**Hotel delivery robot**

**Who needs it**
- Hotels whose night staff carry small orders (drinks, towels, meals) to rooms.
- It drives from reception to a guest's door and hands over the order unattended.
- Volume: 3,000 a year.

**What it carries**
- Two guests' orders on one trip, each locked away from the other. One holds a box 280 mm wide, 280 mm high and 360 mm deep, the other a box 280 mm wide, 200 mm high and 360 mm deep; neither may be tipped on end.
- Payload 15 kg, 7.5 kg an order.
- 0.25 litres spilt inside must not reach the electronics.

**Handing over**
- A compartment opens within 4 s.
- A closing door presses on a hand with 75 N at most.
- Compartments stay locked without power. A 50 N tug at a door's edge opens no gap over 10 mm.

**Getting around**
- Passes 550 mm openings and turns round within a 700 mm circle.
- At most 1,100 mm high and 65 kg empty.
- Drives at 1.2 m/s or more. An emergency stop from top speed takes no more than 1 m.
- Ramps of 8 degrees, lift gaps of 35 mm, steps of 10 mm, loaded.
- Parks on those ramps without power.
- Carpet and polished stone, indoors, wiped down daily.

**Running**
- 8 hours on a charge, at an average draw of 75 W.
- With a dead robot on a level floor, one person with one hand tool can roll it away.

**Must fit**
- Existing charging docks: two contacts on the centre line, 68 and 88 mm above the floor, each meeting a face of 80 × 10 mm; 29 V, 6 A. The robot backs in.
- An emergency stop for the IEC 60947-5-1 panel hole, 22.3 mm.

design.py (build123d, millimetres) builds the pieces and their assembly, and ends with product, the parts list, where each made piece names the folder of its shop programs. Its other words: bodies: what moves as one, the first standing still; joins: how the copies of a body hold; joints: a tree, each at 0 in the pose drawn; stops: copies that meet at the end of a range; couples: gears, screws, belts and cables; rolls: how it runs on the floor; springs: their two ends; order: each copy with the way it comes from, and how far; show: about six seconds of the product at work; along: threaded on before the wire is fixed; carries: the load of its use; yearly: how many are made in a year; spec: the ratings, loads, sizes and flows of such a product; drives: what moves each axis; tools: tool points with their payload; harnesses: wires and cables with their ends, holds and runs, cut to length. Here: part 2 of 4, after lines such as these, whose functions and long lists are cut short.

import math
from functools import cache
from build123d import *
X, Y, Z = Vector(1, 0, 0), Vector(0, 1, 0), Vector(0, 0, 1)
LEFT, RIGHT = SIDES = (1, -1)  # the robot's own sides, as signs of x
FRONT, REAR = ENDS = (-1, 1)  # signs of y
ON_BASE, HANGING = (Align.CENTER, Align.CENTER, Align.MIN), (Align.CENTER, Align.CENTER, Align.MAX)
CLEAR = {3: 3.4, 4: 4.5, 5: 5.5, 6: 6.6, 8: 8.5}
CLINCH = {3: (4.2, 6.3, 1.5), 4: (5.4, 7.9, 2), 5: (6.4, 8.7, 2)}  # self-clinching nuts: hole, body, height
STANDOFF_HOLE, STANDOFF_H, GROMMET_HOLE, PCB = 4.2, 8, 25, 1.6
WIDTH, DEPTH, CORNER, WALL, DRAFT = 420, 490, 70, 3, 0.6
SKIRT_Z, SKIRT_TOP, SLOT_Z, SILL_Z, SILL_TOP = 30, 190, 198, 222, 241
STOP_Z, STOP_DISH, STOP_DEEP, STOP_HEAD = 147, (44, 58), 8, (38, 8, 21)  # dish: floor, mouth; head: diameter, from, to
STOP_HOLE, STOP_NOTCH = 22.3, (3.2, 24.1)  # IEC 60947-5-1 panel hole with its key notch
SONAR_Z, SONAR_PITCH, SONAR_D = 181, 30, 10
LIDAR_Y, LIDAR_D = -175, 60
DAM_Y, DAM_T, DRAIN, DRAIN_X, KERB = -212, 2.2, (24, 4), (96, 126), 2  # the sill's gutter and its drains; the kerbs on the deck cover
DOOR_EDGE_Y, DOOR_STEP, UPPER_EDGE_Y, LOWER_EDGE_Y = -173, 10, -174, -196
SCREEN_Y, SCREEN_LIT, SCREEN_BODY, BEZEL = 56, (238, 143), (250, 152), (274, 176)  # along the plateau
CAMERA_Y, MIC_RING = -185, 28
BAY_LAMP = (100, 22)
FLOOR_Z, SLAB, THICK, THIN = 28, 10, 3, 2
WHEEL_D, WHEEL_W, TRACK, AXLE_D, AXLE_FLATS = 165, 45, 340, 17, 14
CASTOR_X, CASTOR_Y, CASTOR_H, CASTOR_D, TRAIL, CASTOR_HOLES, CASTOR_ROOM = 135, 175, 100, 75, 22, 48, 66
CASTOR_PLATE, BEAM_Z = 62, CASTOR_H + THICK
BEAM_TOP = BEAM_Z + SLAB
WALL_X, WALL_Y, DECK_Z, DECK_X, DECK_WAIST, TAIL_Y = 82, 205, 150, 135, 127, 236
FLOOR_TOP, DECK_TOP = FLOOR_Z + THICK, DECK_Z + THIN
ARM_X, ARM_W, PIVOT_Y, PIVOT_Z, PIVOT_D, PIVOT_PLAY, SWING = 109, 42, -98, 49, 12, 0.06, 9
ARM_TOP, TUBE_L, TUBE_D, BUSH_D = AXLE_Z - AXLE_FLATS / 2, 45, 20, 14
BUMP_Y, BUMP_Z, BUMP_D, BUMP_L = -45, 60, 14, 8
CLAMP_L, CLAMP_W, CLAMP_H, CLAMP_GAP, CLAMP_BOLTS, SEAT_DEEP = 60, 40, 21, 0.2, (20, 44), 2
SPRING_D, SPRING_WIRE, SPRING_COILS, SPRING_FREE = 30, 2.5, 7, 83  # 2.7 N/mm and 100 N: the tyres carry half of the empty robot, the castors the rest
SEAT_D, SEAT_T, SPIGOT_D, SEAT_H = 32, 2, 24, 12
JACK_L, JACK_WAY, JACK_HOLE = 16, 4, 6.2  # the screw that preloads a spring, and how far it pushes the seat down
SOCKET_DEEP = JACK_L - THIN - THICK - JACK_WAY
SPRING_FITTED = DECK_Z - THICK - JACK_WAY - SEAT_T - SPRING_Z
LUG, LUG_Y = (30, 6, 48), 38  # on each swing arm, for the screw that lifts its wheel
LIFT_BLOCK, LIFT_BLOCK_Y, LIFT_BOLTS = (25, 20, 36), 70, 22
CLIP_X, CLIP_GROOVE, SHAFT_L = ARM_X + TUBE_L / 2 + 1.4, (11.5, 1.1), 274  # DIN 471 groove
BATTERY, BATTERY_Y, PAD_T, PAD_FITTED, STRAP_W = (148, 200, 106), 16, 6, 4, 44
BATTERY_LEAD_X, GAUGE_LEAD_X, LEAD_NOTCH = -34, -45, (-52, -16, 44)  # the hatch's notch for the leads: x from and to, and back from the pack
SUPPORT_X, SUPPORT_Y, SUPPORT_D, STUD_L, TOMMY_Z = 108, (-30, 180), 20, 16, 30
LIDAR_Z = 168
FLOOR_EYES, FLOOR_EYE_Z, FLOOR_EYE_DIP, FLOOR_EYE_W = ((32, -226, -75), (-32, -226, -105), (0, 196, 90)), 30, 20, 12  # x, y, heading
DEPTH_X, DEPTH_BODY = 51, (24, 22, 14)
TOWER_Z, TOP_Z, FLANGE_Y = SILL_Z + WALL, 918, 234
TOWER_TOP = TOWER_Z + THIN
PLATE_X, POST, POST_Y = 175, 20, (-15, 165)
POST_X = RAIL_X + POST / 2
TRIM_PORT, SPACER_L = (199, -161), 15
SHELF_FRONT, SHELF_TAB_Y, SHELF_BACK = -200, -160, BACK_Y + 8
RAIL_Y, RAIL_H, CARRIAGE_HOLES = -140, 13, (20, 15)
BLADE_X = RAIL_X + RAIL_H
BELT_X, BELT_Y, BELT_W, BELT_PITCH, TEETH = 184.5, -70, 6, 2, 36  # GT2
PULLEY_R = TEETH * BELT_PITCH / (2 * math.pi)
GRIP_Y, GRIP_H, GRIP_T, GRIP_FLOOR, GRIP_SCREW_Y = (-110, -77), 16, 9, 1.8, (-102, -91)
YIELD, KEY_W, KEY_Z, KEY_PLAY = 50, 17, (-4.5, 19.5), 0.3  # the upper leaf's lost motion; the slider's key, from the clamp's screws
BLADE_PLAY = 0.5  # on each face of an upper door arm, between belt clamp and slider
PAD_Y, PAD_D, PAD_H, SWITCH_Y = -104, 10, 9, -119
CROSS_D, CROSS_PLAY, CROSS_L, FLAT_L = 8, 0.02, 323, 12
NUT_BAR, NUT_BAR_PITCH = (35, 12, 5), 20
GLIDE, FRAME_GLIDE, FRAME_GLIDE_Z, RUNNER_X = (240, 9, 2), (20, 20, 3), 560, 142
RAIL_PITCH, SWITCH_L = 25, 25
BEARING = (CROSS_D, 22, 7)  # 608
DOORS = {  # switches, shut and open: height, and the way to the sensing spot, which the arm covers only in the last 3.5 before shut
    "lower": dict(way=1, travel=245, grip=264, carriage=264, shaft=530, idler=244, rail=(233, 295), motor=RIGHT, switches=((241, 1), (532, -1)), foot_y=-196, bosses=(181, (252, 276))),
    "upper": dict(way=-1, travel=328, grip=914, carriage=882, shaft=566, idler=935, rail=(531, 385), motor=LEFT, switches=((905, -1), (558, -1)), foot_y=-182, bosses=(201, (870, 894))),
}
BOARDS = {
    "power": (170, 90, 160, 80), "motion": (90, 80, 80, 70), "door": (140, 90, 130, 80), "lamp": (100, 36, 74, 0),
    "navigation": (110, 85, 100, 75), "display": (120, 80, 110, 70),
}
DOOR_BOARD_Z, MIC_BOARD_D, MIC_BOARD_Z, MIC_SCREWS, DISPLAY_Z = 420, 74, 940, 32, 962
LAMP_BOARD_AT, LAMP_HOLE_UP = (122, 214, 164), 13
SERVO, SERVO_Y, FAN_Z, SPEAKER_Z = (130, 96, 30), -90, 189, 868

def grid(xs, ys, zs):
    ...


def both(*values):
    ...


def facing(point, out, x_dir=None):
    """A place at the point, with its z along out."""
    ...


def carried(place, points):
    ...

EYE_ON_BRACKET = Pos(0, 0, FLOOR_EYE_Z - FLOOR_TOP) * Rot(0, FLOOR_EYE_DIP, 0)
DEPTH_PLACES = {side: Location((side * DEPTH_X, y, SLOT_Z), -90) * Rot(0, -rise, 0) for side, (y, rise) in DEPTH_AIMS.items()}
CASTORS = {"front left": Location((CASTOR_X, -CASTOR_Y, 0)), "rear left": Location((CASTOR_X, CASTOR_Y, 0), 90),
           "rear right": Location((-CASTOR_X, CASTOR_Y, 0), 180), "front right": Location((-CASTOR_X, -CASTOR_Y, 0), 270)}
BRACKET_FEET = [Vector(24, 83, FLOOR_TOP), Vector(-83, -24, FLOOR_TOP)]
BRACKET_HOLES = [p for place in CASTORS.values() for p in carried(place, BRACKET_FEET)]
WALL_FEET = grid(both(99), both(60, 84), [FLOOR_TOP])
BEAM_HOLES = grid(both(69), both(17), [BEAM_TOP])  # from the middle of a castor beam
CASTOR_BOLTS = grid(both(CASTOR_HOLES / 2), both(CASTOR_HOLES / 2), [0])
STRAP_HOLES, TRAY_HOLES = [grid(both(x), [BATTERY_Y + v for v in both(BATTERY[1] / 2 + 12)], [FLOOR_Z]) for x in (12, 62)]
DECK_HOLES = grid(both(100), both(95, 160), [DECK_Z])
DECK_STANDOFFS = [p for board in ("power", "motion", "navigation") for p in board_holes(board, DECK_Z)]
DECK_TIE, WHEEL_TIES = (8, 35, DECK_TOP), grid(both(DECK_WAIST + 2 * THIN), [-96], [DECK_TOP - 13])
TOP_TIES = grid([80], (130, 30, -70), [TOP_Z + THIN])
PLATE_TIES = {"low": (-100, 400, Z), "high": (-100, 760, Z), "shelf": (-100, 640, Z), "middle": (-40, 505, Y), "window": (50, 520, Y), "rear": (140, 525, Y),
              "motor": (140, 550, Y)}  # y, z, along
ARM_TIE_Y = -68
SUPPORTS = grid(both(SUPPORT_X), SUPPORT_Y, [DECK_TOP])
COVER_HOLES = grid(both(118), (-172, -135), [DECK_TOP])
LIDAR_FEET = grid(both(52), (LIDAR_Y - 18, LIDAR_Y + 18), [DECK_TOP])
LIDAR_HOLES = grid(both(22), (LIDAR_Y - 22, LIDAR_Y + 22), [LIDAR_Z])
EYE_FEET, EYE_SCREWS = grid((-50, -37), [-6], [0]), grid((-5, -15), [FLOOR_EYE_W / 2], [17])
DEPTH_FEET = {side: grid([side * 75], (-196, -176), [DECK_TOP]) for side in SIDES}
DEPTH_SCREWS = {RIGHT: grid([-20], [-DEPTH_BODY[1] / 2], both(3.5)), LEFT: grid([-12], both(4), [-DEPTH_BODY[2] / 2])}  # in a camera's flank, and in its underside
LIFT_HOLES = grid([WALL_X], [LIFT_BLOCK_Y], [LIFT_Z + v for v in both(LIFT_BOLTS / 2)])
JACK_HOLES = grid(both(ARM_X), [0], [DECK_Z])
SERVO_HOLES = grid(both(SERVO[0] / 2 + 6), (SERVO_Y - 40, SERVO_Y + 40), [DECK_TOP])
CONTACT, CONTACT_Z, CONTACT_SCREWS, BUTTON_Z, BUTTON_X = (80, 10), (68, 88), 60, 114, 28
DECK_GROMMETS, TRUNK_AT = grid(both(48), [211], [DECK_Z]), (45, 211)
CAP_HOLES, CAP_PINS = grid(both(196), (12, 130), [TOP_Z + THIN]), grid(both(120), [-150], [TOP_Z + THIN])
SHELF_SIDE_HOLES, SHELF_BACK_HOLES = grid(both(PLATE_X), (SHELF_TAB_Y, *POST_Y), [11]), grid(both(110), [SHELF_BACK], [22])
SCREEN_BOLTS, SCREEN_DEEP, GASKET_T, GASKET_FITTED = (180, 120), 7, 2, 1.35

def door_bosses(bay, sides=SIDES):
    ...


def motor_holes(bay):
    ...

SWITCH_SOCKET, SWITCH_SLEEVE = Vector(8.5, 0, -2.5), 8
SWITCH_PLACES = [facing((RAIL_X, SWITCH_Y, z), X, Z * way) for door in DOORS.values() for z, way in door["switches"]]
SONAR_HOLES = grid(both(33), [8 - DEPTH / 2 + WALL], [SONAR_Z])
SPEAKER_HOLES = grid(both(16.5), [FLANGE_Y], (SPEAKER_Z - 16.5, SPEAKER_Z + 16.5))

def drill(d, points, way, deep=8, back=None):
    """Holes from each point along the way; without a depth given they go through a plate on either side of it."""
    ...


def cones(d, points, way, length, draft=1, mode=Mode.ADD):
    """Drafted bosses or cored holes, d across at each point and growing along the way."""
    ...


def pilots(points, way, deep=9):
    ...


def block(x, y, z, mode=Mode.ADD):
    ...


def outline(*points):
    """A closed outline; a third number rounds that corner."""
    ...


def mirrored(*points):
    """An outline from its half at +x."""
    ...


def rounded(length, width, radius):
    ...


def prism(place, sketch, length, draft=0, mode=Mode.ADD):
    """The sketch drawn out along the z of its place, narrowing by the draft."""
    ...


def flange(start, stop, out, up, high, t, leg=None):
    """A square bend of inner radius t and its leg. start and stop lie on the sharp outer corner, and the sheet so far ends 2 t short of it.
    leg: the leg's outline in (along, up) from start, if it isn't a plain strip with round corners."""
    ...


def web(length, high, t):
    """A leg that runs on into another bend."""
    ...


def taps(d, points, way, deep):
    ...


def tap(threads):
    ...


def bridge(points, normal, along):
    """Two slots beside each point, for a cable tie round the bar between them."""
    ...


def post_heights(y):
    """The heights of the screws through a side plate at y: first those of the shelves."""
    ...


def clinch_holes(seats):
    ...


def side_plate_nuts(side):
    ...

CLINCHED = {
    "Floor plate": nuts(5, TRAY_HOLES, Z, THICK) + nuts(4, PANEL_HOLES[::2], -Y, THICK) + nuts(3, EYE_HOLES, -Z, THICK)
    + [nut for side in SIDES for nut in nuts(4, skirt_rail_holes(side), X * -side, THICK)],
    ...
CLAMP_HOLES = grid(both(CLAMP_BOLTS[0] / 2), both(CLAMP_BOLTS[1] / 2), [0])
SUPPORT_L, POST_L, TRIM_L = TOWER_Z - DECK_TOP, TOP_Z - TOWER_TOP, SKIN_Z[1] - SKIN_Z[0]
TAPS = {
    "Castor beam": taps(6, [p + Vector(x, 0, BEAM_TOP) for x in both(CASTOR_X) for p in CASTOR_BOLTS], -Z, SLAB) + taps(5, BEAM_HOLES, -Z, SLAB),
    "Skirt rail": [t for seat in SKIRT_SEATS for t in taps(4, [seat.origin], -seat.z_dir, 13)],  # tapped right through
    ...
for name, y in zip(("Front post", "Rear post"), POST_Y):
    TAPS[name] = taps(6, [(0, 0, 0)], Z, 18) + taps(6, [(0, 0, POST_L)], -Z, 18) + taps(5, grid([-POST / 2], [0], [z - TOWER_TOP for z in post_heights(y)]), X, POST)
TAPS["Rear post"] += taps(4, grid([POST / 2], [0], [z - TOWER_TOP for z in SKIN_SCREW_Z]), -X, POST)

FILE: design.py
def make_castor_bracket():
    """About the swivel axis: a seat on two legs, which stand clear of the castor's sweep."""
    top, leg, near, far = CASTOR_H + THICK, CASTOR_ROOM + THICK, 6, 42
    flat = leg - 2 * THICK
    with BuildPart() as bracket:
        prism(Plane.XY.offset(CASTOR_H), outline((far, flat), (near, flat), (near, 52, 4), (-33, 33, 6), (-52, -near, 4), (-flat, -near), (-flat, -far), (far, -far, 14)), THICK)
        for out, along in ((Y, X), (-X, -Y)):
            flange(out * leg + along * near + Z * top, out * leg + along * far + Z * top, out, -Z, 0, THICK, web(far - near, top - FLOOR_TOP, THICK))
            flange(out * CASTOR_ROOM + along * near + Z * FLOOR_TOP, out * CASTOR_ROOM + along * far + Z * FLOOR_TOP, -Z, out, 25, THICK)
        drill(CLEAR[5], BRACKET_FEET, Z)
        drill(CLEAR[6], [p + Z * CASTOR_H for p in CASTOR_BOLTS], Z)
    return bracket.part


def make_chassis_wall():
    """The left wall; turned end for end it is the right one."""
    low, beam, swing = 116, BEAM_TOP + 2 * THICK, math.radians(SWING)
    lever = Vector(BUMP_Y - PIVOT_Y, BUMP_Z - PIVOT_Z)
    middle, lean = Vector(PIVOT_Y, PIVOT_Z) + lever * math.cos(swing), lever.get_angle(X)
    with BuildPart() as wall:
        prism(Plane.YZ.offset(WALL_X), mirrored((50, FLOOR_TOP + 10, 2), (50, FLOOR_TOP + 2 * THICK), (low, FLOOR_TOP + 2 * THICK), (low, beam, 10),
                                                (WALL_Y, beam), (WALL_Y, DECK_Z - 2 * THICK)), THICK)
        flange((WALL_X, -WALL_Y, DECK_Z), (WALL_X, WALL_Y, DECK_Z), Z, X, DECK_WAIST - WALL_X, THICK)
        for end in ENDS:
            flange((WALL_X, end * 50, FLOOR_TOP), (WALL_X, end * low, FLOOR_TOP), -Z, X, 25, THICK)
            flange((WALL_X + THICK, end * (2 * CASTOR_Y - WALL_Y), BEAM_TOP), (WALL_X + THICK, end * WALL_Y, BEAM_TOP), -Z, -X, 25, THICK)
            drill(CLEAR[5], [p + Y * end * CASTOR_Y for p in BEAM_HOLES if p.X > 0], Z)
        drill(PIVOT_D, grid([WALL_X], both(PIVOT_Y), [PIVOT_Z]), X)
        with BuildSketch(Plane.YZ.offset(WALL_X)):  # the slot whose ends stop the swing arm
            with Locations(*[Location((end * middle.X, middle.Y), end * lean) for end in ENDS]):
                SlotOverall(2 * lever.length * math.sin(swing) + BUMP_D, BUMP_D + 2, rotation=90)
        extrude(amount=THICK, mode=Mode.SUBTRACT)
        drill(CLEAR[8], grid([SUPPORT_X], both(*SUPPORT_Y), [DECK_Z]), Z)
        drill(9, [(p.X, y, DECK_Z) for p in COVER_HOLES if p.X > 0 for y in both(p.Y)], Z)  # room for the deck's clinch nuts
        drill(CLEAR[5], [p for p in DECK_HOLES if p.X > 0], Z)
        drill(CLEAR[5], [(p.X, y, p.Z) for p in LIFT_HOLES for y in both(p.Y)], X)
        tap(TAPS["Chassis wall"])
        clinch_holes(CLINCHED["Chassis wall"])
    return wall.part


def make_deck():
    nose, tab = -WALL_Y, 70  # the rear lamp boards pass the tail with 2 on each side
    with BuildPart() as deck:
        prism(Plane.XY.offset(DECK_Z), mirrored((30, LIDAR_Y + 32, 6), (30, nose, 4), (DECK_X, nose, 8), (DECK_X, -126, 3), (DECK_WAIST, -118, 3), (DECK_WAIST, -60, 3), (DECK_X, -52, 3),
                                                (DECK_X, WALL_Y, 8), (tab, WALL_Y, 3), (tab, TAIL_Y - 2 * THIN)), THIN)
        flange((-tab, TAIL_Y, DECK_TOP), (tab, TAIL_Y, DECK_TOP), Y, -Z, 20, THIN)
        drill(CLEAR[5], DECK_HOLES, Z)
        drill(CLEAR[6], JACK_HOLES, Z)
        drill(CLEAR[8], SUPPORTS, Z)
        drill(STANDOFF_HOLE, DECK_STANDOFFS, Z)
        drill(GROMMET_HOLE, DECK_GROMMETS, Z)
        for side, p in zip(SIDES, WHEEL_TIES):  # tabs that hold the wheels' leads
            flange((p.X, p.Y - 12, DECK_TOP), (p.X, p.Y + 12, DECK_TOP), X * side, -Z, 20, THIN)
        bridge(WHEEL_TIES, X, Z)
        bridge([DECK_TIE], Z, Y)
        clinch_holes(CLINCHED["Deck"])
    return deck.part


def make_swing_arm():
    nose, tail, half = PIVOT_Y - 14, LUG_Y + 8, ARM_W / 2
    long, deep = tail - nose, ARM_TOP - PIVOT_Z + 17
    with BuildPart() as arm:
        block(both(half - 2 * THICK), (nose, tail), (ARM_TOP - THICK, ARM_TOP))
        for side in SIDES:
            flange((side * half, nose, ARM_TOP), (side * half, tail, ARM_TOP), X * side, -Z, 0, THICK,
                   outline((0, 2 * THICK), (long, 2 * THICK), (long, 14, 3), (0, deep, 14)))
        drill(TUBE_D + 0.2, grid(both(half), [PIVOT_Y], [PIVOT_Z]), X)
        drill(CLEAR[5], [p + Z * ARM_TOP for p in CLAMP_HOLES], Z)
        bridge([(0, ARM_TIE_Y, ARM_TOP)], Z, Y)
        tap(TAPS["Swing arm"])
    return arm.part


def make_lift_lug():
    """Stands on the swing arm's tail, clear of the lift screw until that is driven in."""
    return make_box(*LUG)


def make_lift_block():
    """The lift screw's nut, with x = 0 on the chassis wall. With both screws driven in, the braked wheels hang free and a dead robot rolls on its castors."""
    with BuildPart() as nut:
        Box(*LIFT_BLOCK, align=(Align.MIN, Align.CENTER, Align.CENTER))
        tap(TAPS["Lift block"])
    return nut.part


def make_pivot_tube():
    with BuildPart() as tube:
        Cylinder(TUBE_D / 2, TUBE_L)
        Hole(BUSH_D / 2)  # H7 for the flanged bushes
        chamfer(tube.edges().filter_by(GeomType.CIRCLE), 0.5)
    return tube.part


def make_pivot_shaft():
    with BuildPart() as shaft:
        Cylinder((PIVOT_D - PIVOT_PLAY) / 2, SHAFT_L)
        chamfer(shaft.edges().filter_by(GeomType.CIRCLE), 0.8)
        with BuildSketch(*[Plane.XY.offset(z) for z in both(CLIP_X + CLIP_GROOVE[1] / 2)]):
            Circle(PIVOT_D)
            Circle(CLIP_GROOVE[0] / 2, mode=Mode.SUBTRACT)
        extrude(amount=CLIP_GROOVE[1] / 2, both=True, mode=Mode.SUBTRACT)
    return shaft.part


def make_axle_clamp():
    """Its slot is shallower than the axle's flats, so that the bolts squeeze the axle onto the arm."""
    with BuildPart() as clamp:
        Box(CLAMP_W, CLAMP_L, CLAMP_H, align=ON_BASE)
        Box(CLAMP_W, AXLE_D + 0.2, AXLE_FLATS - CLAMP_GAP, align=ON_BASE, mode=Mode.SUBTRACT)
        drill(SPRING_D + 1, [(0, 0, CLAMP_H)], -Z, SEAT_DEEP)
        tap(TAPS["Axle clamp"])
    return clamp.part


def make_spring():
    with BuildPart() as spring:
        Cylinder(SPRING_D / 2, SPRING_FITTED, align=ON_BASE)
        Hole(SPRING_D / 2 - SPRING_WIRE)
    return spring.part


def make_spring_seat():
    """With the arm hanging 22 degrees, the slack spring and its seat slide in under the wall. The arm is pressed up with 50 N for its bump stop; then the jack screw finds the countersunk socket."""
    with BuildPart() as seat:
        Cylinder(SPIGOT_D / 2, SEAT_H, align=ON_BASE)
        chamfer(seat.edges().sort_by(Axis.Z)[-1], 2)
        Cylinder(SEAT_D / 2, SEAT_T, align=ON_BASE)
        with Locations(facing((0, 0, 0), -Z)):
            CounterSinkHole(JACK_HOLE / 2, 5, SOCKET_DEEP, 90)
    return seat.part


def make_tower_support():
    with BuildPart() as support:
        with BuildSketch(Plane.XZ):
            r = SUPPORT_D / 2
            add(outline((0, -STUD_L), (3, -STUD_L), (4, 1 - STUD_L), (4, -3), (3.1, -3), (3.1, 0), (r - 0.5, 0), (r, 0.5), (r, SUPPORT_L - 0.5), (r - 0.5, SUPPORT_L), (0, SUPPORT_L)))
        revolve(axis=Axis.Z)
        drill(5, [(0, 0, SUPPORT_L)], -Z, 18)
        tap(TAPS["Tower support"][:1])
        drill(5, [(-SUPPORT_D, 0, TOMMY_Z)], X, 2 * SUPPORT_D)  # for a tommy bar
    return support.part


def make_battery_tray():
    """Closes the floor's hatch from below, with the battery strapped on it."""
    half, reach, z = BATTERY[0] / 2 + 0.5 + THIN, BATTERY[1] / 2, FLOOR_Z - THIN
    with BuildPart() as tray:
        flat, end, (x0, x1, deep) = half - 2 * THIN, reach + 24, LEAD_NOTCH
        tongue = [(x1 + 4, end, 3), (x1 + 4, reach + deep + 4, 6), (x0 - 4, reach + deep + 4, 6), (x0 - 4, end, 3)]  # covers the notch for the leads
        prism(Pos(0, BATTERY_Y, z), outline((-flat, -end, 6), (flat, -end, 6), (flat, end, 6), *tongue, (-flat, end, 6)), THIN)
        for side in SIDES:
            flange((side * half, BATTERY_Y - reach, z), (side * half, BATTERY_Y + reach, z), X * side, Z, 14, THIN)
        drill(5, STRAP_HOLES, Z)  # clinch studs
        drill(CLEAR[5], TRAY_HOLES, Z)
    return tray.part


def hat(span, high, wide, foot, way, across):
    """A bridge of thin sheet that stands on z = 0: span over its legs, and a foot outside each."""
    with BuildSketch(Plane(Z * (high - THIN), way, Z)) as top:
        Rectangle(span - 4 * THIN, wide)
    extrude(top.sketch, amount=THIN)
    for out in (way, -way):
        knee, heel = out * span / 2 + Z * high, out * (span / 2 - THIN)
        flange(knee - across * wide / 2, knee + across * wide / 2, out, -Z, 0, THIN, web(wide, high, THIN))
        flange(heel - across * wide / 2, heel + across * wide / 2, -Z, out, foot, THIN)


STRAP_AT = Vector(0, BATTERY_Y, FLOOR_Z)


def make_battery_strap():
    with BuildPart() as strap:
        hat(BATTERY[1] + 1 + 2 * THIN, BATTERY[2] + PAD_FITTED + THIN, STRAP_W, 20, Y, X)
        drill(CLEAR[5], [p - STRAP_AT for p in STRAP_HOLES], Z)
    return strap.part


def make_battery_pad():
    with BuildPart() as pad:
        prism(Plane.XY, rounded(40, 40, 4), PAD_T)
    return pad.part


LIDAR_MOUNT_AT = Vector(0, LIDAR_Y, DECK_TOP)


def make_lidar_mount():
    with BuildPart() as mount:
        hat(84, LIDAR_Z - DECK_TOP, 56, 20, X, Y)
        drill(CLEAR[4], [p - LIDAR_MOUNT_AT for p in LIDAR_FEET], Z)
        drill(CLEAR[3], [p - LIDAR_MOUNT_AT for p in LIDAR_HOLES], Z)
    return mount.part


def make_sensor_bracket():
    """z = 0 lies on the floor plate, and its sensor looks along x."""
    back, front, cheek = -56, -31, FLOOR_EYE_W / 2 + THIN
    with BuildPart() as bracket:
        prism(Plane.XZ.offset(-cheek), outline((back, 2 * THIN), (front, 2 * THIN), (front, 7, 1), (6, 7, 3), (6, 25, 3), (-14, 25, 6), (back, 14, 3)), THIN)
        flange((back, cheek, 0), (front, cheek, 0), -Z, -Y, 20, THIN)
        drill(CLEAR[3], EYE_FEET, Z)
        drill(CLEAR[3], carried(EYE_ON_BRACKET, EYE_SCREWS), Y)
    return bracket.part


DEPTH_CHEEK_X, LEVEL_CHEEK_X, DEPTH_FOOT_Y = -DEPTH_X - DEPTH_BODY[1] / 2 - THIN, DEPTH_X + DEPTH_BODY[1] / 2 + 1, (-203, -169)


def make_camera_bracket():
    (front, back), nose, low, top = DEPTH_FOOT_Y, -230, DECK_TOP + 2 * THIN, SLOT_Z - WALL - 2
    with BuildPart() as bracket:
        prism(Plane.YZ.offset(DEPTH_CHEEK_X), outline((back, low), (front, low), (front, low + 6, 2), (nose, top - 15, 3), (nose, top, 6), (front - 8, top, 6), (back, low + 10, 3)), THIN)
        flange((DEPTH_CHEEK_X + THIN, front, DECK_TOP), (DEPTH_CHEEK_X + THIN, back, DECK_TOP), -Z, -X, 19, THIN)
        drill(CLEAR[4], DEPTH_FEET[RIGHT], Z)
        drill(CLEAR[3], carried(DEPTH_PLACES[RIGHT], DEPTH_SCREWS[RIGHT]), X)
    return bracket.part


def make_level_camera_bracket():
    holes = carried(DEPTH_PLACES[LEFT], DEPTH_SCREWS[LEFT])
    (front, back), low, seat, (heel, nose) = DEPTH_FOOT_Y, DECK_TOP + 2 * THIN, holes[0].Z, [holes[0].Y + v for v in both(6)]
    top = seat - 2 * THIN
    with BuildPart() as bracket:
        prism(Plane.YZ.offset(LEVEL_CHEEK_X), outline((back, low), (front, low), (front, low + 8, 2), (nose, top - 7, 3), (nose, top), (heel, top), (back, low + 10, 3)), THIN)
        flange((LEVEL_CHEEK_X, front, DECK_TOP), (LEVEL_CHEEK_X, back, DECK_TOP), -Z, X, 19, THIN)
        flange((LEVEL_CHEEK_X + THIN, nose, seat), (LEVEL_CHEEK_X + THIN, heel, seat), Z, -X, 23, THIN)
        drill(CLEAR[4], DEPTH_FEET[LEFT], Z)
        drill(CLEAR[3], holes, Z)
    return bracket.part


def make_charging_bar():
    with BuildPart() as bar:
        with BuildSketch():
            SlotOverall(*CONTACT)
        extrude(amount=THICK)
        drill(4, grid(both(CONTACT_SCREWS / 2), [0], [0]), Z)  # clinch studs
    return bar.part


# Tower frame and door drives
POST_AT, TRIM_AT = grid(both(POST_X), POST_Y, [0]), grid(both(TRIM_PORT[0]), [TRIM_PORT[1]], [0])


def tower_plate(z, *front):
    """The outline that floor and top plate share behind the front posts, with their holes."""
    prism(Plane.XY.offset(z), mirrored(*front, (204, 180, 4), (160, 222, 10), (120, 222, 3), (120, FLANGE_Y - 2 * THIN)), THIN)
    drill(CLEAR[6], [p + Z * z for p in POST_AT], Z)
    drill(CLEAR[3], [p + Z * z for p in TRIM_AT], Z)
    drill(GROMMET_HOLE, [(*TRUNK_AT, z)], Z)


def make_tower_floor():
    """A closed roof over the base's boards."""
    with BuildPart() as floor:
        tower_plate(TOWER_Z, (172, DAM_Y + 4, 10), (204, -175, 4))
        flange((-120, FLANGE_Y, TOWER_Z), (120, FLANGE_Y, TOWER_Z), Y, Z, 39, THIN)
        drill(CLEAR[6], [(p.X, p.Y, TOWER_Z) for p in SUPPORTS], Z)
        clinch_holes(CLINCHED["Tower floor"])
    return floor.part


def make_tower_beam():
    """A channel on the tower floor, which brings the side plates' load in to the supports."""
    reach, half = PLATE_X - 1, 14
    with BuildPart() as beam:
        block(both(reach), both(half - 2 * THIN), (0, THIN))
        for end in ENDS:
            flange((-reach, end * half, 0), (reach, end * half, 0), Y * end, Z, 17, THIN)
        drill(CLEAR[6], grid(both(SUPPORT_X), [0], [0]), Z)
    return beam.part


def make_top_plate():
    drop = TOP_Z + THIN - SPEAKER_Z + 28
    with BuildPart() as top:
        tower_plate(TOP_Z, (56, -178, 3), (56, SHELF_FRONT, 3), (162, SHELF_FRONT, 4), (162, -169, 2), (204, -169, 3), (204, -148, 3), (182, -148, 3), (182, -118, 2), (160, -118, 3),
                    (160, -50, 3), (204, -50, 3))
        flange((-120, FLANGE_Y, TOP_Z + THIN), (120, FLANGE_Y, TOP_Z + THIN), Y, -Z, 0, THIN,
               outline((0, 2 * THIN), (240, 2 * THIN), (240, 36, 3), (148, 36, 3), (148, drop, 3), (92, drop, 3), (92, 36, 3), (0, 36, 3)))
        drill(CLEAR[3], CAP_HOLES, Z)
        drill(4.2, CAP_PINS, Z)
        clinch_holes(CLINCHED["Top plate"])
        drill(CLEAR[3], SPEAKER_HOLES, Y)
        drill(37, [(0, FLANGE_Y, SPEAKER_Z)], Y)
        bridge(TOP_TIES, Z, Y)
    return top.part


def make_shelf():
    flat, side_end, tab = PLATE_X - 2 * THIN, POST_Y[1] + 12, (SHELF_TAB_Y - 10, SHELF_TAB_Y + 10)
    with BuildPart() as shelf:
        prism(Plane.XY.offset(-THIN), mirrored((150, SHELF_FRONT + 2 * THIN), (150, tab[0], 6), (flat, tab[0]), (flat, tab[1]), (163, tab[1]),
                                               (163, -28), (flat, -28), (flat, side_end), (150, side_end, 3), (150, SHELF_BACK - THIN)), THIN)
        flange((-150, SHELF_FRONT, 0), (150, SHELF_FRONT, 0), -Y, -Z, 16, THIN)
        flange((-150, SHELF_BACK + THIN, -THIN), (150, SHELF_BACK + THIN, -THIN), Y, Z, 32, THIN)
        for side in SIDES:
            for y0, y1 in (tab, (-28, side_end)):
                flange((side * PLATE_X, y0, -THIN), (side * PLATE_X, y1, -THIN), X * side, Z, 21, THIN)
        drill(CLEAR[5], SHELF_SIDE_HOLES, X)
        drill(CLEAR[3], SHELF_BACK_HOLES, Y)
    return shelf.part


def post_section():
    """20 x 20 with a screw port on four webs."""
    with BuildSketch() as section:
        RectangleRounded(POST, POST, 1)
        with GridLocations(12.5, 12.5, 2, 2):
            RectangleRounded(4, 4, 0.8, mode=Mode.SUBTRACT)
        Circle(2.5, mode=Mode.SUBTRACT)
    return section.sketch


def post(name):
    with BuildPart() as bar:
        prism(Plane.XY, post_section(), POST_L)
        tap(TAPS[name])
    return bar.part


def make_front_post():
    return post("Front post")


def make_rear_post():
    return post("Rear post")


def side_plate(side):
    x, ear = side * (PLATE_X + THIN / 2), DOORS["upper"]["idler"] + 10
    with BuildPart() as plate:
        with BuildSketch(Plane.YZ.offset(x)):
            add(outline((DOOR_EDGE_Y, TOWER_TOP, 2), (POST_Y[1] + 10, TOWER_TOP, 2), (POST_Y[1] + 10, TOP_Z, 2), (BELT_Y + 14, TOP_Z), (BELT_Y + 14, ear, 4), (PAD_Y - 9, ear, 4), (PAD_Y - 9, TOP_Z),
                        (DOOR_EDGE_Y, TOP_Z, 2)))
            with Locations((sum(POST_Y) / 2, 395), (sum(POST_Y) / 2, 755)):
                RectangleRounded(110, 210, 20, mode=Mode.SUBTRACT)
            with Locations(*[(y, door["idler"]) for door in DOORS.values() for y in (BELT_Y, BELT_Y - NUT_BAR_PITCH)]):
                SlotOverall(9.5, CLEAR[5], rotation=90, mode=Mode.SUBTRACT)  # sets the belt's tension
            with Locations(*[(BELT_Y, door["shaft"]) for door in DOORS.values()]):
                Circle(8, mode=Mode.SUBTRACT)
        extrude(amount=THIN / 2, both=True)
        drill(CLEAR[5], [(x, y, z) for y in POST_Y for z in post_heights(y)], X)
        drill(CLEAR[4], [p for bay in DOORS for p in motor_holes(bay)], X)
        drill(SWITCH_SLEEVE + 0.4, [(place * Pos(SWITCH_SOCKET)).position for place in SWITCH_PLACES], X)
        for y, z, along in PLATE_TIES.values():
            bridge([(x, y, z)], X, along)
        clinch_holes(side_plate_nuts(side))
    return plate.part


def make_left_side_plate():
    return side_plate(LEFT)


def make_right_side_plate():
    return side_plate(RIGHT)


def arm_screws(bay, side):
    """On the blade's outer face: four into the carriage, and two into the belt clamp."""
    door, x = DOORS[bay], [side * (BLADE_X + THIN)]
    return grid(x, [RAIL_Y + v for v in both(CARRIAGE_HOLES[0] / 2)], [door["carriage"] + v for v in both(CARRIAGE_HOLES[1] / 2)]), grid(x, GRIP_SCREW_Y, [door["grip"]])


def door_arm(bay, side):
    """A blade through the door slot, with a foot on the leaf's bosses; z = 0 is the middle of the carriage."""
    door, half = DOORS[bay], 18
    rise, foot = door["grip"] - door["carriage"], door["foot_y"]
    tail, knee = [sum(GRIP_SCREW_Y) / 2 + v for v in both(13.5 if rise else 10.5)]
    outward = door["bosses"][0] > BLADE_X
    heel = side * (BLADE_X if outward else BLADE_X + THIN)
    slot = (rise + KEY_Z[0] - YIELD, rise + KEY_Z[1])
    low, high = (slot[0] - 4.5, slot[1] + 6) if rise else (-7, 7)
    with BuildPart() as arm:
        with BuildSketch(Plane.YZ.offset(side * (BLADE_X + THIN / 2))):
            add(outline((foot + 2 * THIN, -half), (knee, -half, 2), (knee, low, 4), (tail, low, 4), (tail, high, 4), (knee, high, 4), (knee, half, 2), (foot + 2 * THIN, half)))
            if rise:  # the upper leaf only hangs on its sliders
                with Locations((sum(GRIP_SCREW_Y) / 2, sum(slot) / 2)):
                    RectangleRounded(KEY_W + KEY_PLAY, slot[1] - slot[0], 1, mode=Mode.SUBTRACT)
        extrude(amount=THIN / 2, both=True)
        flange((heel, foot, -half), (heel, foot, half), -Y, X * (side if outward else -side), 15.5, THIN)
        drill(CLEAR[3], [p - Z * door["carriage"] for holes in arm_screws(bay, side) for p in holes], X)
        drill(CLEAR[3], [p - Z * door["carriage"] for p in door_bosses(bay, [side])], Y)
    return arm.part


def make_lower_door_arm():
    return door_arm("lower", LEFT)


def make_left_door_arm():
    return door_arm("upper", LEFT)


def make_right_door_arm():
    return door_arm("upper", RIGHT)


BELT_BACK, BELT_LAND, TOOTH = 0.38, 0.25, ((0.65, 0), (0.3, 0.7))  # GT2: from the pitch line; half a tooth's width at its depths
GRIP_AT = BELT_Y - PULLEY_R


def make_belt_clamp():
    """The belt's pitch line runs along y at x = 0, and its teeth catch in the slot; z = 0 faces the door arm."""
    x0, x1 = [y - GRIP_AT for y in GRIP_Y]
    screws = grid([y - GRIP_AT for y in GRIP_SCREW_Y], [0], [GRIP_T])
    gaps = [(BELT_LAND + 0.05 + deep, (k + 0.5) * BELT_PITCH + way * (wide + 0.05)) for k in range(-5, 5) for way, (wide, deep) in zip((-1, -1, 1, 1), TOOTH + TOOTH[::-1])]
    with BuildPart() as clamp:
        prism(facing(((x0 + x1) / 2, 0, GRIP_T), -Z, X), rounded(x1 - x0, GRIP_H + 0.1, 1.5), GRIP_T, DRAFT)
        prism(facing(((x0 - 1) / 2, 0, GRIP_T), -Z, X), rounded(-x0 - 5, GRIP_H - 4, 1), GRIP_T - GRIP_FLOOR, 1, Mode.SUBTRACT)
        cones(5.6, screws, -Z, GRIP_T - 1)
        pilots(screws, -Z, GRIP_T)
        prism(Plane.XY.offset(GRIP_FLOOR), outline((-BELT_BACK - 0.05, gaps[-1][1]), (-BELT_BACK - 0.05, gaps[0][1]), *gaps), GRIP_T, mode=Mode.SUBTRACT)
    return clamp.part


SLIDER_FLANGE_Z = THIN + 2 * BLADE_PLAY
SLIDER_T = SLIDER_FLANGE_Z + THIN


def make_door_slider():
    """Screwed to an upper belt clamp, on z = 0, through the slot of the door arm. It lifts the leaf and holds it shut, but can't draw it down:
    the leaf opens by its own 11 N, comes to rest on a hand on the sill, and can be lifted off it with the drive stopped."""
    middle, long, holes = Pos(0, sum(KEY_Z) / 2), KEY_Z[1] - KEY_Z[0], grid(both((GRIP_SCREW_Y[1] - GRIP_SCREW_Y[0]) / 2), [0], [0])
    with BuildPart() as slider:
        prism(middle, rounded(KEY_W, long, 1.5), SLIDER_FLANGE_Z)
        prism(middle * Pos(0, 0, SLIDER_FLANGE_Z), rounded(KEY_W + 6, long + 4, 3), THIN)
        prism(middle * Pos(0, 3), rounded(KEY_W - 4, long - 10, 1), SLIDER_FLANGE_Z, 1, Mode.SUBTRACT)
        cones(3.1, holes, Z, SLIDER_T, DRAFT, Mode.SUBTRACT)
    return slider.part


def make_idler_nut_bar():
    """Lies inside the side plate, so that a belt is tensioned from outside alone."""
    with BuildPart() as bar:
        Box(*NUT_BAR, align=ON_BASE)
        tap(TAPS["Idler nut bar"])
    return bar.part


def felt(size):
    with BuildPart() as pad:
        prism(Plane.XY, rounded(*size[:2], 2), size[2])
    return pad.part


def make_door_glide():
    """Lies on the door brace, and backs it against the lower door with 1 of play."""
    return felt(GLIDE)


def make_frame_glide():
    return felt(FRAME_GLIDE)


def make_bearing_housing():
    """Holds a 608 bearing against the side plate, on z = 0."""
    with BuildPart() as housing:
        with BuildSketch():
            SlotOverall(50, 16)
        extrude(amount=THICK)
        cones(27, [(0, 0, 0)], Z, 9, -1)
        drill(BEARING[1], [(0, 0, 0)], Z, BEARING[2])
        chamfer(housing.edges().group_by(Axis.Z)[0].filter_by(lambda e: e.is_closed), 0.5)
        drill(17, [(0, 0, 0)], Z, 9)
        drill(CLEAR[4], grid(both(20), [0], [0]), Z)
    return housing.part


def make_cross_shaft():
    with BuildPart() as shaft:
        Cylinder((CROSS_D - CROSS_PLAY) / 2, CROSS_L, rotation=(0, 90, 0))  # ground to slide through bearing, pulley and coupling
        for end in ENDS:
            block((end * CROSS_L / 2, end * (CROSS_L / 2 - FLAT_L)), both(CROSS_D), (3, CROSS_D), Mode.SUBTRACT)
    return shaft.part


def make_screen_bracket():
    with BuildPart() as strip:
        prism(Plane.XY, rounded(16, SCREEN_BODY[1] + 20, 3), -THIN)
        drill(CLEAR[3], grid([0], both(SCREEN_BOLTS[1] / 2), [0]), Z)
    return strip.part


def make_screen_gasket():
    with BuildPart() as gasket:
        prism(Plane.XY, rounded(BEZEL[0] - 2, BEZEL[1] - 2, 7), GASKET_T)
        prism(Plane.XY, rounded(SCREEN_BODY[0] + 4, SCREEN_BODY[1] + 6, 3), GASKET_T, mode=Mode.SUBTRACT)
    return gasket.part


def make_microphone_seat():
    with BuildPart() as foam:
        Cylinder(MIC_RING + 6, 1.5, align=ON_BASE)
        Hole(MIC_RING - 6)
        with PolarLocations(MIC_RING, 6):
            Hole(1.5)
    return foam.part


# Circuit boards
def bare_board(name, up=0):
    length, width, px, py = BOARDS[name]
    with BuildPart() as board:
        prism(Plane.XY, rounded(length, width, 3), PCB)
        drill(3.2, grid(both(px / 2), {up + v for v in both(py / 2)}, [0]), Z)
    return board.part


def make_power_board():
    return bare_board("power")


def make_motion_board():
    return bare_board("motion")


def make_door_board():
    return bare_board("door")


def make_lamp_board():
    return bare_board("lamp", LAMP_HOLE_UP)


def make_microphone_board():
    with BuildPart() as board:
        Cylinder(MIC_BOARD_D / 2, PCB, align=ON_BASE)
        Hole(7)
        drill(3.2, grid([0], both(MIC_SCREWS / 2), [0]), Z)
        with PolarLocations(MIC_RING, 6):
            Hole(0.25)
    return board.part


# Bought parts, to their catalogue sizes
HEADS = {"ISO7380": {3: (5.7, 1.65, 2), 4: (7.6, 2.2, 2.5), 5: (9.5, 2.75, 3), 6: (10.5, 3.3, 4)}, "ISO4762": {3: (5.5, 3, 2.5), 5: (8.5, 5, 4), 8: (13, 8, 6)}, "TAPPING": {2.9: (5.5, 2.4, 2)}}

def make_screw(standard, d, length):
    across, high, key = HEADS[standard][d]
    with BuildPart() as screw:
        Cylinder(across / 2, high, align=ON_BASE)
        fillet(screw.edges().sort_by(Axis.Z)[-1], high * (0.1 if standard == "ISO4762" else 0.6))
        Cylinder(d / 2, length, align=HANGING)
        chamfer(screw.edges().sort_by(Axis.Z)[0], d * (0.3 if standard == "TAPPING" else 0.12))
        with BuildSketch(Plane.XY.offset(high)):
            RegularPolygon(key / 2, 6, major_radius=False)
        extrude(amount=-high / 2, mode=Mode.SUBTRACT)
    return screw.part


def make_set_screw():
    with BuildPart() as screw:
        Cylinder(2, 4, align=HANGING)
        chamfer(screw.edges().sort_by(Axis.Z)[0], 0.5)
        with BuildSketch():
            RegularPolygon(1, 6, major_radius=False)
        extrude(amount=-1.5, mode=Mode.SUBTRACT)
    return screw.part


def make_nut(d, flats, high, collar=0):
    with BuildPart() as nut:
        with BuildSketch():
            RegularPolygon(flats / 2, 6, major_radius=False)
            Circle(d / 2, mode=Mode.SUBTRACT)
        extrude(amount=high)
        if collar:
            add(make_ring(d, (flats - 0.5, high, high + collar)))
    return nut.part


def make_ring(bore, *steps):
    """A turned part from (diameter, z from, z to) steps."""
    with BuildPart() as ring:
        for d, z0, z1 in steps:
            with Locations((0, 0, z0)):
                Cylinder(d / 2, z1 - z0, align=ON_BASE)
        if bore:
            Hole(bore / 2)
    return ring.part


def make_clinch_nut(d):
    hole, body, high = CLINCH[d]
    return make_ring(d, (hole, -0.9, 0), (body, 0, high))


def make_circlip():
    with BuildPart() as clip:
        with BuildSketch():
            with Locations((0, 0.4)):
                Circle(7.2)
            with Locations((-3.3, -6.6), (3.3, -6.6)):
                Circle(1.9)
                Circle(0.85, mode=Mode.SUBTRACT)
            Circle(CLIP_GROOVE[0] / 2, mode=Mode.SUBTRACT)
            Rectangle(3, 12, align=(Align.CENTER, Align.MAX), mode=Mode.SUBTRACT)
        extrude(amount=1)
    return clip.part


LEAD_X, STACK, BRAKE_D = 137, 25, 56  # where the motor's leads leave its axle; the length of its laminations; its brake


def make_hub_stator():
    """z points outward from the middle of the wheel; the axle's flats face x."""
    inner, flat_end = ARM_X - ARM_W / 2 - TRACK / 2, ARM_X + ARM_W / 2 - TRACK / 2
    with BuildPart() as stator:
        with BuildSketch():
            Circle(53)
            with PolarLocations(44, 27):
                Rectangle(22, 4, mode=Mode.SUBTRACT)
        extrude(amount=STACK / 2, both=True)
        add(make_ring(64, (100, 0.5 - STACK / 2, STACK / 2 - 0.5)))  # windings
        drill(BRAKE_D + 4, [(0, 0, 5)], -Z, STACK)
        drill(BRAKE_D + 4, [(0, 0, 9)], Z, STACK)
        with Locations((0, 0, inner)):
            Cylinder(AXLE_D / 2, 20 - inner, align=ON_BASE)
        for way in ENDS:
            block((way * AXLE_FLATS / 2, way * AXLE_D), both(AXLE_D), (inner, flat_end), Mode.SUBTRACT)
    return stator.part


def make_hub_rotor():
    with BuildPart() as rotor:
        with BuildSketch(Plane.XZ):
            add(outline((0, 22.5), (22, 22.5), (26, 19), (58, 16), (62, 20), (66, 20), (66, -20), (62, -20), (58, -16), (26, -19), (22, -22), (9, -22), (9, -20), (17.5, -20), (17.5, -10),
                        (22, -10), (22, -9), (BRAKE_D / 2, -9), (BRAKE_D / 2, -13), (57, -13), (57, 13), (22, 13), (22, 10), (17.5, 10), (17.5, 20), (14, 20), (14, 20.6), (0, 20.6)))
        revolve(axis=Axis.Z)
        with PolarLocations(55.5, 30):  # magnets
            Box(3.6, 10, STACK)
    return rotor.part


def make_hub_brake():
    return make_ring(AXLE_D, (BRAKE_D, -8.8, 5))


def make_tyre():
    with BuildPart() as tyre:
        with BuildSketch(Plane.XZ):
            r, half = WHEEL_D / 2, WHEEL_W / 2
            add(outline((66, -half), (r, -half, 8), (r, half, 8), (66, half)))
            with Locations((r, -7), (r, 7)):
                Rectangle(3, 2, mode=Mode.SUBTRACT)
        revolve(axis=Axis.Z)
    return tyre.part


def make_castor_plate():
    with BuildPart() as plate:
        prism(Plane.XY, rounded(CASTOR_PLATE, CASTOR_PLATE, 6), -2.5)
        drill(CLEAR[6], CASTOR_BOLTS, Z)
        add(make_ring(0, (42, -6.5, -2.5), (10, -14.2, -6.5), (15, -16.4, -14.2)))  # ball race and king pin
    return plate.part


CASTOR_AXLE = Vector(0, TRAIL, CASTOR_D / 2 - CASTOR_H)


def make_castor_fork():
    with BuildPart() as fork:
        side = outline((-22, -11.5), (24, -11.5), (TRAIL + 10, CASTOR_AXLE.Z - 9, 8), (TRAIL - 7, CASTOR_AXLE.Z - 9, 8), (-22, -20))
        extrude(Plane.YZ * side, amount=16.5, both=True)
        block(both(14), both(60), (-14, -CASTOR_H), Mode.SUBTRACT)
        add(make_ring(0, (46, -11.5, -6.6)))
        drill(10.2, [(0, 0, -10)], Z)
        with Locations(facing(CASTOR_AXLE, X)):
            add(make_ring(0, (8, -16.5, 16.5), (12, -18, -16.5), (12, 16.5, 18)))
    return fork.part


def make_castor_wheel():
    with BuildPart() as wheel:
        Cylinder(CASTOR_D / 2, 24)
        fillet(wheel.edges().filter_by(GeomType.CIRCLE), 5)
        add(make_ring(0, (52, 6, 12)), mode=Mode.SUBTRACT)
        add(make_ring(0, (52, -12, -6)), mode=Mode.SUBTRACT)
        Cylinder(9, 27.6)
        Hole(4.05)
    return wheel.part


def rail_section(play):
    w, n = 6 + play, 5 + play
    return mirrored((w, 0), (w, 3.6), (n, 4.6), (n, 5.4), (w, 6.4), (w, 8 + play))


def make_rail(bay):
    length = DOORS[bay]["rail"][1]
    with BuildPart() as rail:
        prism(Plane.YZ, rail_section(0), length)
        with Locations(*grid(range(5, length, RAIL_PITCH), [0], [8])):
            CounterBoreHole(1.75, 3, 4.5)
    return rail.part


CARRIAGE_TAPS = taps(3, grid(both(CARRIAGE_HOLES[1] / 2), both(CARRIAGE_HOLES[0] / 2), [RAIL_H]), -Z, 3.5)  # MGN12C


def make_carriage():
    with BuildPart() as carriage:
        block(both(10.85), both(13.5), (3, RAIL_H))
        block(both(17.35), both(13), (3, RAIL_H - 0.5))
        extrude(Plane.YZ * rail_section(0.1), amount=20, both=True, mode=Mode.SUBTRACT)
        tap(CARRIAGE_TAPS)
    return carriage.part


GEARBOX_TAPS, GEARBOX_H, SHAFT_OUT, SHAFT_BACK = taps(4, grid((-35, 13), both(15), [0]), -Z, 7), 33, 21, 15
MOTOR_SOCKET, WORM_RATIO, WORM_D = (-108, 0, -8), 40, 6.5
WORM_PLACE = facing((0, 0, -GEARBOX_H / 2), -X)


def make_door_motor():
    with BuildPart() as motor:
        prism(Pos(-11, 0), rounded(58, 40, 3), -GEARBOX_H)
        Cylinder(6.5, 1, align=ON_BASE)
        with Locations(facing((-40, 0, -GEARBOX_H / 2), -X)):
            add(make_ring(0, (31.5, 0, 52), (28, 52, 64)))  # motor and its Hall encoder
        block((MOTOR_SOCKET[0], -104), both(8), [MOTOR_SOCKET[2] + v for v in both(2.5)])
        drill(WORM_D + 0.1, [WORM_PLACE.position], -X, -MOTOR_SOCKET[0])
        drill(CROSS_D + 0.1, [(0, 0, 1)], -Z, GEARBOX_H + 1)
        tap(GEARBOX_TAPS)
    return motor.part


def make_door_motor_shaft():
    back = -GEARBOX_H - SHAFT_BACK
    with BuildPart() as shaft:
        add(make_ring(0, (CROSS_D, back, SHAFT_OUT)))
        chamfer(shaft.edges().filter_by(GeomType.CIRCLE), 0.4)
        for z in ((back, back + FLAT_L), (SHAFT_OUT - FLAT_L, SHAFT_OUT)):
            block((3, CROSS_D), both(CROSS_D), z, Mode.SUBTRACT)
    return shaft.part


def make_door_motor_worm():
    """The armature's shaft, whose tail takes a 5.5 nut driver from behind, to wind a door without current."""
    with BuildPart() as worm:
        add(make_ring(0, (WORM_D, CROSS_D / 2 + 0.5, 105)))
        with BuildSketch(Plane.XY.offset(105)):
            RegularPolygon(5.5 / 2, 6, major_radius=False)
        extrude(amount=12)
    return worm.part


def on_belt(s, out, centres):
    """The point that lies s along a belt round two equal pulleys, and so far outside its pitch line."""
    r, half = PULLEY_R + out, centres + math.pi * PULLEY_R
    back, s = s >= half, s % half
    x, y = (s, r) if s < centres else (centres + r * math.sin((s - centres) / PULLEY_R), r * math.cos((s - centres) / PULLEY_R))
    return (centres - x, -y) if back else (x, y)


def toothed(centres, play=0):
    count = TEETH + round(2 * centres / BELT_PITCH)
    return outline(*[on_belt((k + 0.5) * BELT_PITCH + way * (wide + play), -BELT_LAND - deep - play * bool(deep), centres)
                     for k in range(count) for way, (wide, deep) in zip((-1, -1, 1, 1), TOOTH + TOOTH[::-1])])


def make_belt(bay):
    centres = abs(DOORS[bay]["shaft"] - DOORS[bay]["idler"])
    with BuildPart() as belt:
        with BuildSketch(Plane.XY.offset(-BELT_W / 2)):
            with Locations((centres / 2, 0)):
                SlotCenterToCenter(centres, 2 * (PULLEY_R + BELT_BACK))
            add(toothed(centres), mode=Mode.SUBTRACT)
        extrude(amount=BELT_W)
    return belt.part


PULLEY_TAPS, COUPLING_TAPS = taps(4, [(3, 0, 8)], X, 6), taps(4, grid([3], [0], both(6)), X, 5.5)


def make_pulley(hub):
    """z = 0 lies in the middle of the belt."""
    with BuildPart() as pulley:
        extrude(toothed(0, 0.05), amount=3.5, both=True)
        with Locations((0, 0, -4), (0, 0, 4)):
            Cylinder(13, 1)
        if hub:
            add(make_ring(0, (18, 4.5, 11.5)))
            tap(PULLEY_TAPS)
        Hole(CROSS_D / 2 if hub else 5.05)
    return pulley.part


def make_coupling():
    with BuildPart() as coupling:
        add(make_ring(CROSS_D, (16, -12, 12)))
        tap(COUPLING_TAPS)
    return coupling.part


def make_door_switch():
    """Its sensing spot lies on the top face, over the socket."""
    with BuildPart() as switch:
        prism(Plane.XY, rounded(SWITCH_L, 11, 1.5), 10.5)
        with Locations((0, 0, 10.5)):
            CounterBoreHole(1.6, 3.1, 3)
        with Locations(SWITCH_SOCKET):
            Cylinder(SWITCH_SLEEVE / 2, -SWITCH_SOCKET.Z, align=ON_BASE)  # the socket's sleeve, which also locates it
    return switch.part


def make_battery():
    with BuildPart() as battery:
        Box(*BATTERY, align=ON_BASE)
        fillet(battery.edges(), 4)
    return battery.part


LIDAR_TAPS = taps(3, [p - Vector(0, LIDAR_Y, LIDAR_Z) for p in LIDAR_HOLES], Z, 6)


def make_lidar():
    with BuildPart() as lidar:
        Cylinder(LIDAR_D / 2, 52, align=ON_BASE)
        fillet(lidar.edges().sort_by(Axis.Z)[-1], 2)
        prism(Plane.XY, rounded(LIDAR_D + 1, LIDAR_D + 1, 6), 25)
        tap(LIDAR_TAPS)
    return lidar.part


EYE_TAPS, DEPTH_TAPS = taps(3, EYE_SCREWS, -Y, 6), taps(3, DEPTH_SCREWS[RIGHT], Y, 6) + taps(3, DEPTH_SCREWS[LEFT], Z, 6)


def make_floor_sensor():
    """Its lens lies at the origin and looks along x."""
    with BuildPart() as sensor:
        prism(Plane.XZ * Pos(-10, 8, -FLOOR_EYE_W / 2), rounded(20, 28, 2), FLOOR_EYE_W)
        drill(6, [(0, 0, 0)], -X, 1)
        tap(EYE_TAPS)
    return sensor.part


def make_depth_camera():
    """Its face lies at the origin and looks along x."""
    with BuildPart() as camera:
        prism(Plane.YZ, rounded(*DEPTH_BODY[1:], 1), -DEPTH_BODY[0])
        drill(7, grid([0], both(5), [0]), -X, 1)  # lens and emitter
        tap(DEPTH_TAPS)
    return camera.part


SERVO_SOCKETS = {  # mouth, the way out, size across
    "supply": ((8, SERVO[1] / 2 + 2, 10), Y, (17, 10)), "bus": ((45, SERVO[1] / 2 + 2, 20), Y, (17.5, 6)),
    **{("phases", side): ((side * (SERVO[0] / 2 + 2), -14, 20), X * side, (13, 7)) for side in SIDES},
    **{("feedback", side): ((side * (SERVO[0] / 2 + 2), 2, 20), X * side, (12, 6)) for side in SIDES},
}


def make_servo_drive():
    with BuildPart() as drive:
        Box(*SERVO, align=ON_BASE)
        prism(Plane.XY, rounded(SERVO[0] + 22, SERVO[1], 3), THIN)
        with Locations((0, 0, SERVO[2])):
            with GridLocations(8, 0, 13, 1):
                Box(4, SERVO[1], 8, mode=Mode.SUBTRACT)  # fins
        drill(CLEAR[4], [p - Vector(0, SERVO_Y, DECK_TOP) for p in SERVO_HOLES], Z)
        for mouth, out, size in SERVO_SOCKETS.values():
            with Locations(facing(mouth, out)):
                Box(*size, 3, align=HANGING)
    return drive.part


SOCKET_H = 6
SOCKETS = {  # upright JST PH sockets of the bought computers: x, y, pins, row
    "navigation": {"supply": (10, 37, 4, X), "service": (32, 37, 6, X), "motion": (49, 0, 3, Y), "lidar": (36, -37, 5, X), "depth": (14, -37, 4, X), "level": (49, -20, 4, Y)},
    "display": {"trunk": (35, 34, 8, X), "screen": (0, -34, 14, X), "microphones": (35, -34, 7, X), "camera": (-35, -34, 4, X)},
}
AERIAL_SOCKETS = grid((-30, 0, 30), [20], [PCB + 1.2])


def make_computer(name):
    with BuildPart() as computer:
        add(bare_board(name))
        sink = (64, 50, 20) if name == "navigation" else (40, 26, 10)
        with Locations((0, 0, PCB)):
            Box(*sink, align=ON_BASE)
        with Locations((0, 0, PCB + 4)):
            with GridLocations(6, 0, int(sink[0] / 6), 1):
                Box(4, sink[1], sink[2], align=ON_BASE, mode=Mode.SUBTRACT)
        for x, y, pins, row in SOCKETS[name].values():
            with Locations(facing((x, y, PCB), Z, row)):
                Box(2 * pins + 2, 4.5, SOCKET_H, align=ON_BASE)
        if name == "display":
            with Locations(*AERIAL_SOCKETS):
                Cylinder(1, 1.2, align=HANGING)
    return computer.part


SCREEN_TAPS = taps(3, grid(both(SCREEN_BOLTS[0] / 2), both(SCREEN_BOLTS[1] / 2), [-SCREEN_DEEP]), Z, 5)
GLASS = 1.5


def make_screen():
    with BuildPart() as screen:
        block(both(SCREEN_BODY[0] / 2), both(SCREEN_BODY[1] / 2), (-SCREEN_DEEP, GASKET_FITTED))
        block(both(SCREEN_LIT[0] / 2), both(SCREEN_LIT[1] / 2), (0, GASKET_FITTED + GLASS))
        tap(SCREEN_TAPS)
    return screen.part


def make_bezel():
    with BuildPart() as bezel:
        prism(Plane.XY.offset(GASKET_FITTED), rounded(*BEZEL, 8), GLASS)
        Box(*SCREEN_LIT, 10, mode=Mode.SUBTRACT)
    return bezel.part


def make_box(length, width, high):
    with BuildPart() as box:
        Box(length, width, high, align=ON_BASE)
    return box.part


MOUNT_H = 4.2


def make_tie_mount():
    """The bundle lies along x, and its tie passes under the saddle."""
    with BuildPart() as mount:
        prism(Plane.XY, rounded(19, 19, 2), 1.4)
        Box(9, 7, MOUNT_H, align=ON_BASE)
        block(both(2.2), both(4), (1.4, 3), Mode.SUBTRACT)
    return mount.part


def make_bay_lamp():
    """z = 0 is the liner's ceiling, whose notch its groove takes."""
    with BuildPart() as lamp:
        block(both(BAY_LAMP[0] / 2), (0, BAY_LAMP[1]), (0, WALL + 0.05))
        block(both(BAY_LAMP[0] / 2 + 3), (0, BAY_LAMP[1] + 3), (-1.4, 0))
        block(both(BAY_LAMP[0] / 2 + 3), (0, BAY_LAMP[1] + 3), (WALL + 0.05, 12))
    return lamp.part


def make_sonar():
    """z = 0 lies on the skirt's bosses, and the two eyes look along +z."""
    with BuildPart() as sonar:
        prism(Pos(0, 1), rounded(74, 14, 2), -PCB)
        with Locations(*grid(both(SONAR_PITCH / 2), [0], [0])):
            Cylinder(SONAR_D / 2, 10.5, align=ON_BASE)
        block((-24, -14), both(2.2), (-PCB - SOCKET_H, -PCB))
        drill(3.2, [(p.X, 0, 0) for p in SONAR_HOLES], Z)
    return sonar.part


def make_stop_body():
    with BuildPart() as body:
        add(make_ring(0, (28, 0, 4), (22, -14, 0), (20, -28, -14)))
        block(both(STOP_NOTCH[0] / 2 - 0.1), (0, STOP_NOTCH[1] - STOP_HOLE / 2 - 0.3), (-2.5, 0))  # key
        drill(14.2, [(0, 0, 4)], -Z, 10)
    return body.part


def make_stop_head():
    """It stands 13 proud of the skirt for a palm, and latched still 9 for finger and thumb."""
    with BuildPart() as head:
        add(make_ring(0, (14, -2, STOP_HEAD[1]), STOP_HEAD))
        fillet(head.edges().sort_by(Axis.Z)[-1], 2)
    return head.part


def make_fan_frame():
    with BuildPart() as frame:
        prism(Plane.XY, rounded(50, 50, 4), 10)
        drill(47, [(0, 0, 0)], Z, 10)
        with PolarLocations(12, 3):
            Box(24.5, 3, 2, align=ON_BASE)
        add(make_ring(0, (25, 0, 2), (6, 2, 9.5), (9, 9.5, 10)))
        drill(CLEAR[3], grid(both(20), both(20), [0]), Z, 10)
    return frame.part


def make_fan_rotor():
    with BuildPart() as rotor:
        add(make_ring(6.1, (25, 2.2, 9.3)))
        with PolarLocations(17, 7):
            with Locations(Location((0, 0, 5.8), (30, 0, 0))):
                Box(11, 9, 0.8)
    return rotor.part


def make_speaker():
    with BuildPart() as speaker:
        prism(Plane.XY, rounded(40, 40, 3), 2)
        add(make_ring(0, (36, -8, 0), (30, -18, -8)))
        with Locations((0, 0, 2)):
            Cone(6, 17, 6, align=HANGING, mode=Mode.SUBTRACT)
        drill(3.2, grid(both(16.5), both(16.5), [0]), Z)
    return speaker.part


def make_panel_part(slot=None):
    """A 16 mm button; with a slot, a USB-C socket or a key switch in the same barrel."""
    with BuildPart() as part:
        add(make_ring(0, (18, 0, 1.8), (16, -22, 0)))
        with BuildSketch(Plane.XY.offset(1.8)):
            if slot:
                SlotOverall(*slot)
            else:
                Circle(6.5)
                Circle(6, mode=Mode.SUBTRACT)
        extrude(amount=-6.5 if slot else -1, mode=Mode.SUBTRACT)
    return part.part


# Where each copy stands. A job is what one step of the assembly puts in.
PLACES, JOBS, BODIES, SCREWS = {}, {}, {"chassis": []}, {}
SIDE_NAMES = {LEFT: "left", RIGHT: "right"}
HOME = Location()


def stand(job, piece, places, body="chassis"):
    for place in places:
        PLACES.setdefault(piece, []).append(place)
        name = f"{piece}-{len(PLACES[piece])}"
        JOBS.setdefault(job, []).append(name)
        BODIES.setdefault(body, []).append(name)


def screws(job, d, length, points, out, lift=0, body="chassis", standard="ISO7380"):
    """Screws whose heads bear so far out from the points. Machine screws that get no lock nut go in with threadlocker,
    except those that bear on a moulding, which it would crack: they come with a dry nylon patch."""
    standard = "TAPPING" if d == 2.9 else standard
    piece = {"ISO7380": "Screw M", "ISO4762": "Cap screw M", "TAPPING": "Tapping screw "}[standard] + f"{d}x{length}"
    SCREWS[piece] = (standard, d, length)
    stand(job, piece, [facing(Vector(p) + out * lift, out) for p in points], body)


def place_of(copy):
    piece, _, number = copy.rpartition("-")
    return PLACES[piece][int(number) - 1]


def one(job):
    return JOBS[job][0]


for piece in ("Floor plate", "Battery tray", "Deck", "Rear panel", "Front skirt", "Rear skirt", "Deck cover", "Tower floor", "Sill", "Left side plate", "Right side plate", "Top plate",
              "Front frame", "Lower liner", "Upper liner", "Cap", "Rear skin"):
    stand(piece.lower(), piece, [HOME])

for corner, place in CASTORS.items():
    top = place.position + Z * CASTOR_H
    stand("brackets", "Castor bracket", [place])
    stand(f"{corner} castor", "Castor plate", [Pos(top)])
    stand(f"{corner} castor", "Castor fork", [Pos(top)], f"{corner} fork")
    stand(f"{corner} castor", "Castor wheel", [facing(top + CASTOR_AXLE, X)], f"{corner} roller")
    screws(f"{corner} castor screws", 6, 16, [top + p for p in CASTOR_BOLTS], -Z, 2.5)
screws("bracket screws", 5, 14, BRACKET_HOLES, -Z, THICK)
stand("bracket nuts", "Lock nut M5", [Pos(p + Z * THICK) for p in BRACKET_HOLES])
stand("walls", "Chassis wall", [HOME, Rot(0, 0, 180)])
screws("wall screws", 5, 8, WALL_FEET, -Z, THICK)
for end, name in ((FRONT, "front"), (REAR, "rear")):
    stand(f"{name} beam", "Castor beam", [Pos(0, end * CASTOR_Y)])
    screws("beam screws", 5, 12, [p + Y * end * CASTOR_Y for p in BEAM_HOLES], Z, THICK)
stand("battery", "Battery", [Pos(STRAP_AT)])
stand("battery pads", "Battery pad", [Pos(STRAP_AT + p) for p in grid([0], both(75), [BATTERY[2]])])
stand("battery strap", "Battery strap", [Pos(STRAP_AT)])
stand("strap studs", "Stud M5", [Pos(p - Z * THIN) for p in STRAP_HOLES])
stand("strap nuts", "Lock nut M5", [Pos(p + Z * THIN) for p in STRAP_HOLES])
screws("tray screws", 5, 8, TRAY_HOLES, -Z, THIN)
stand("pivot shaft", "Pivot shaft", [facing((0, PIVOT_Y, PIVOT_Z), X)])
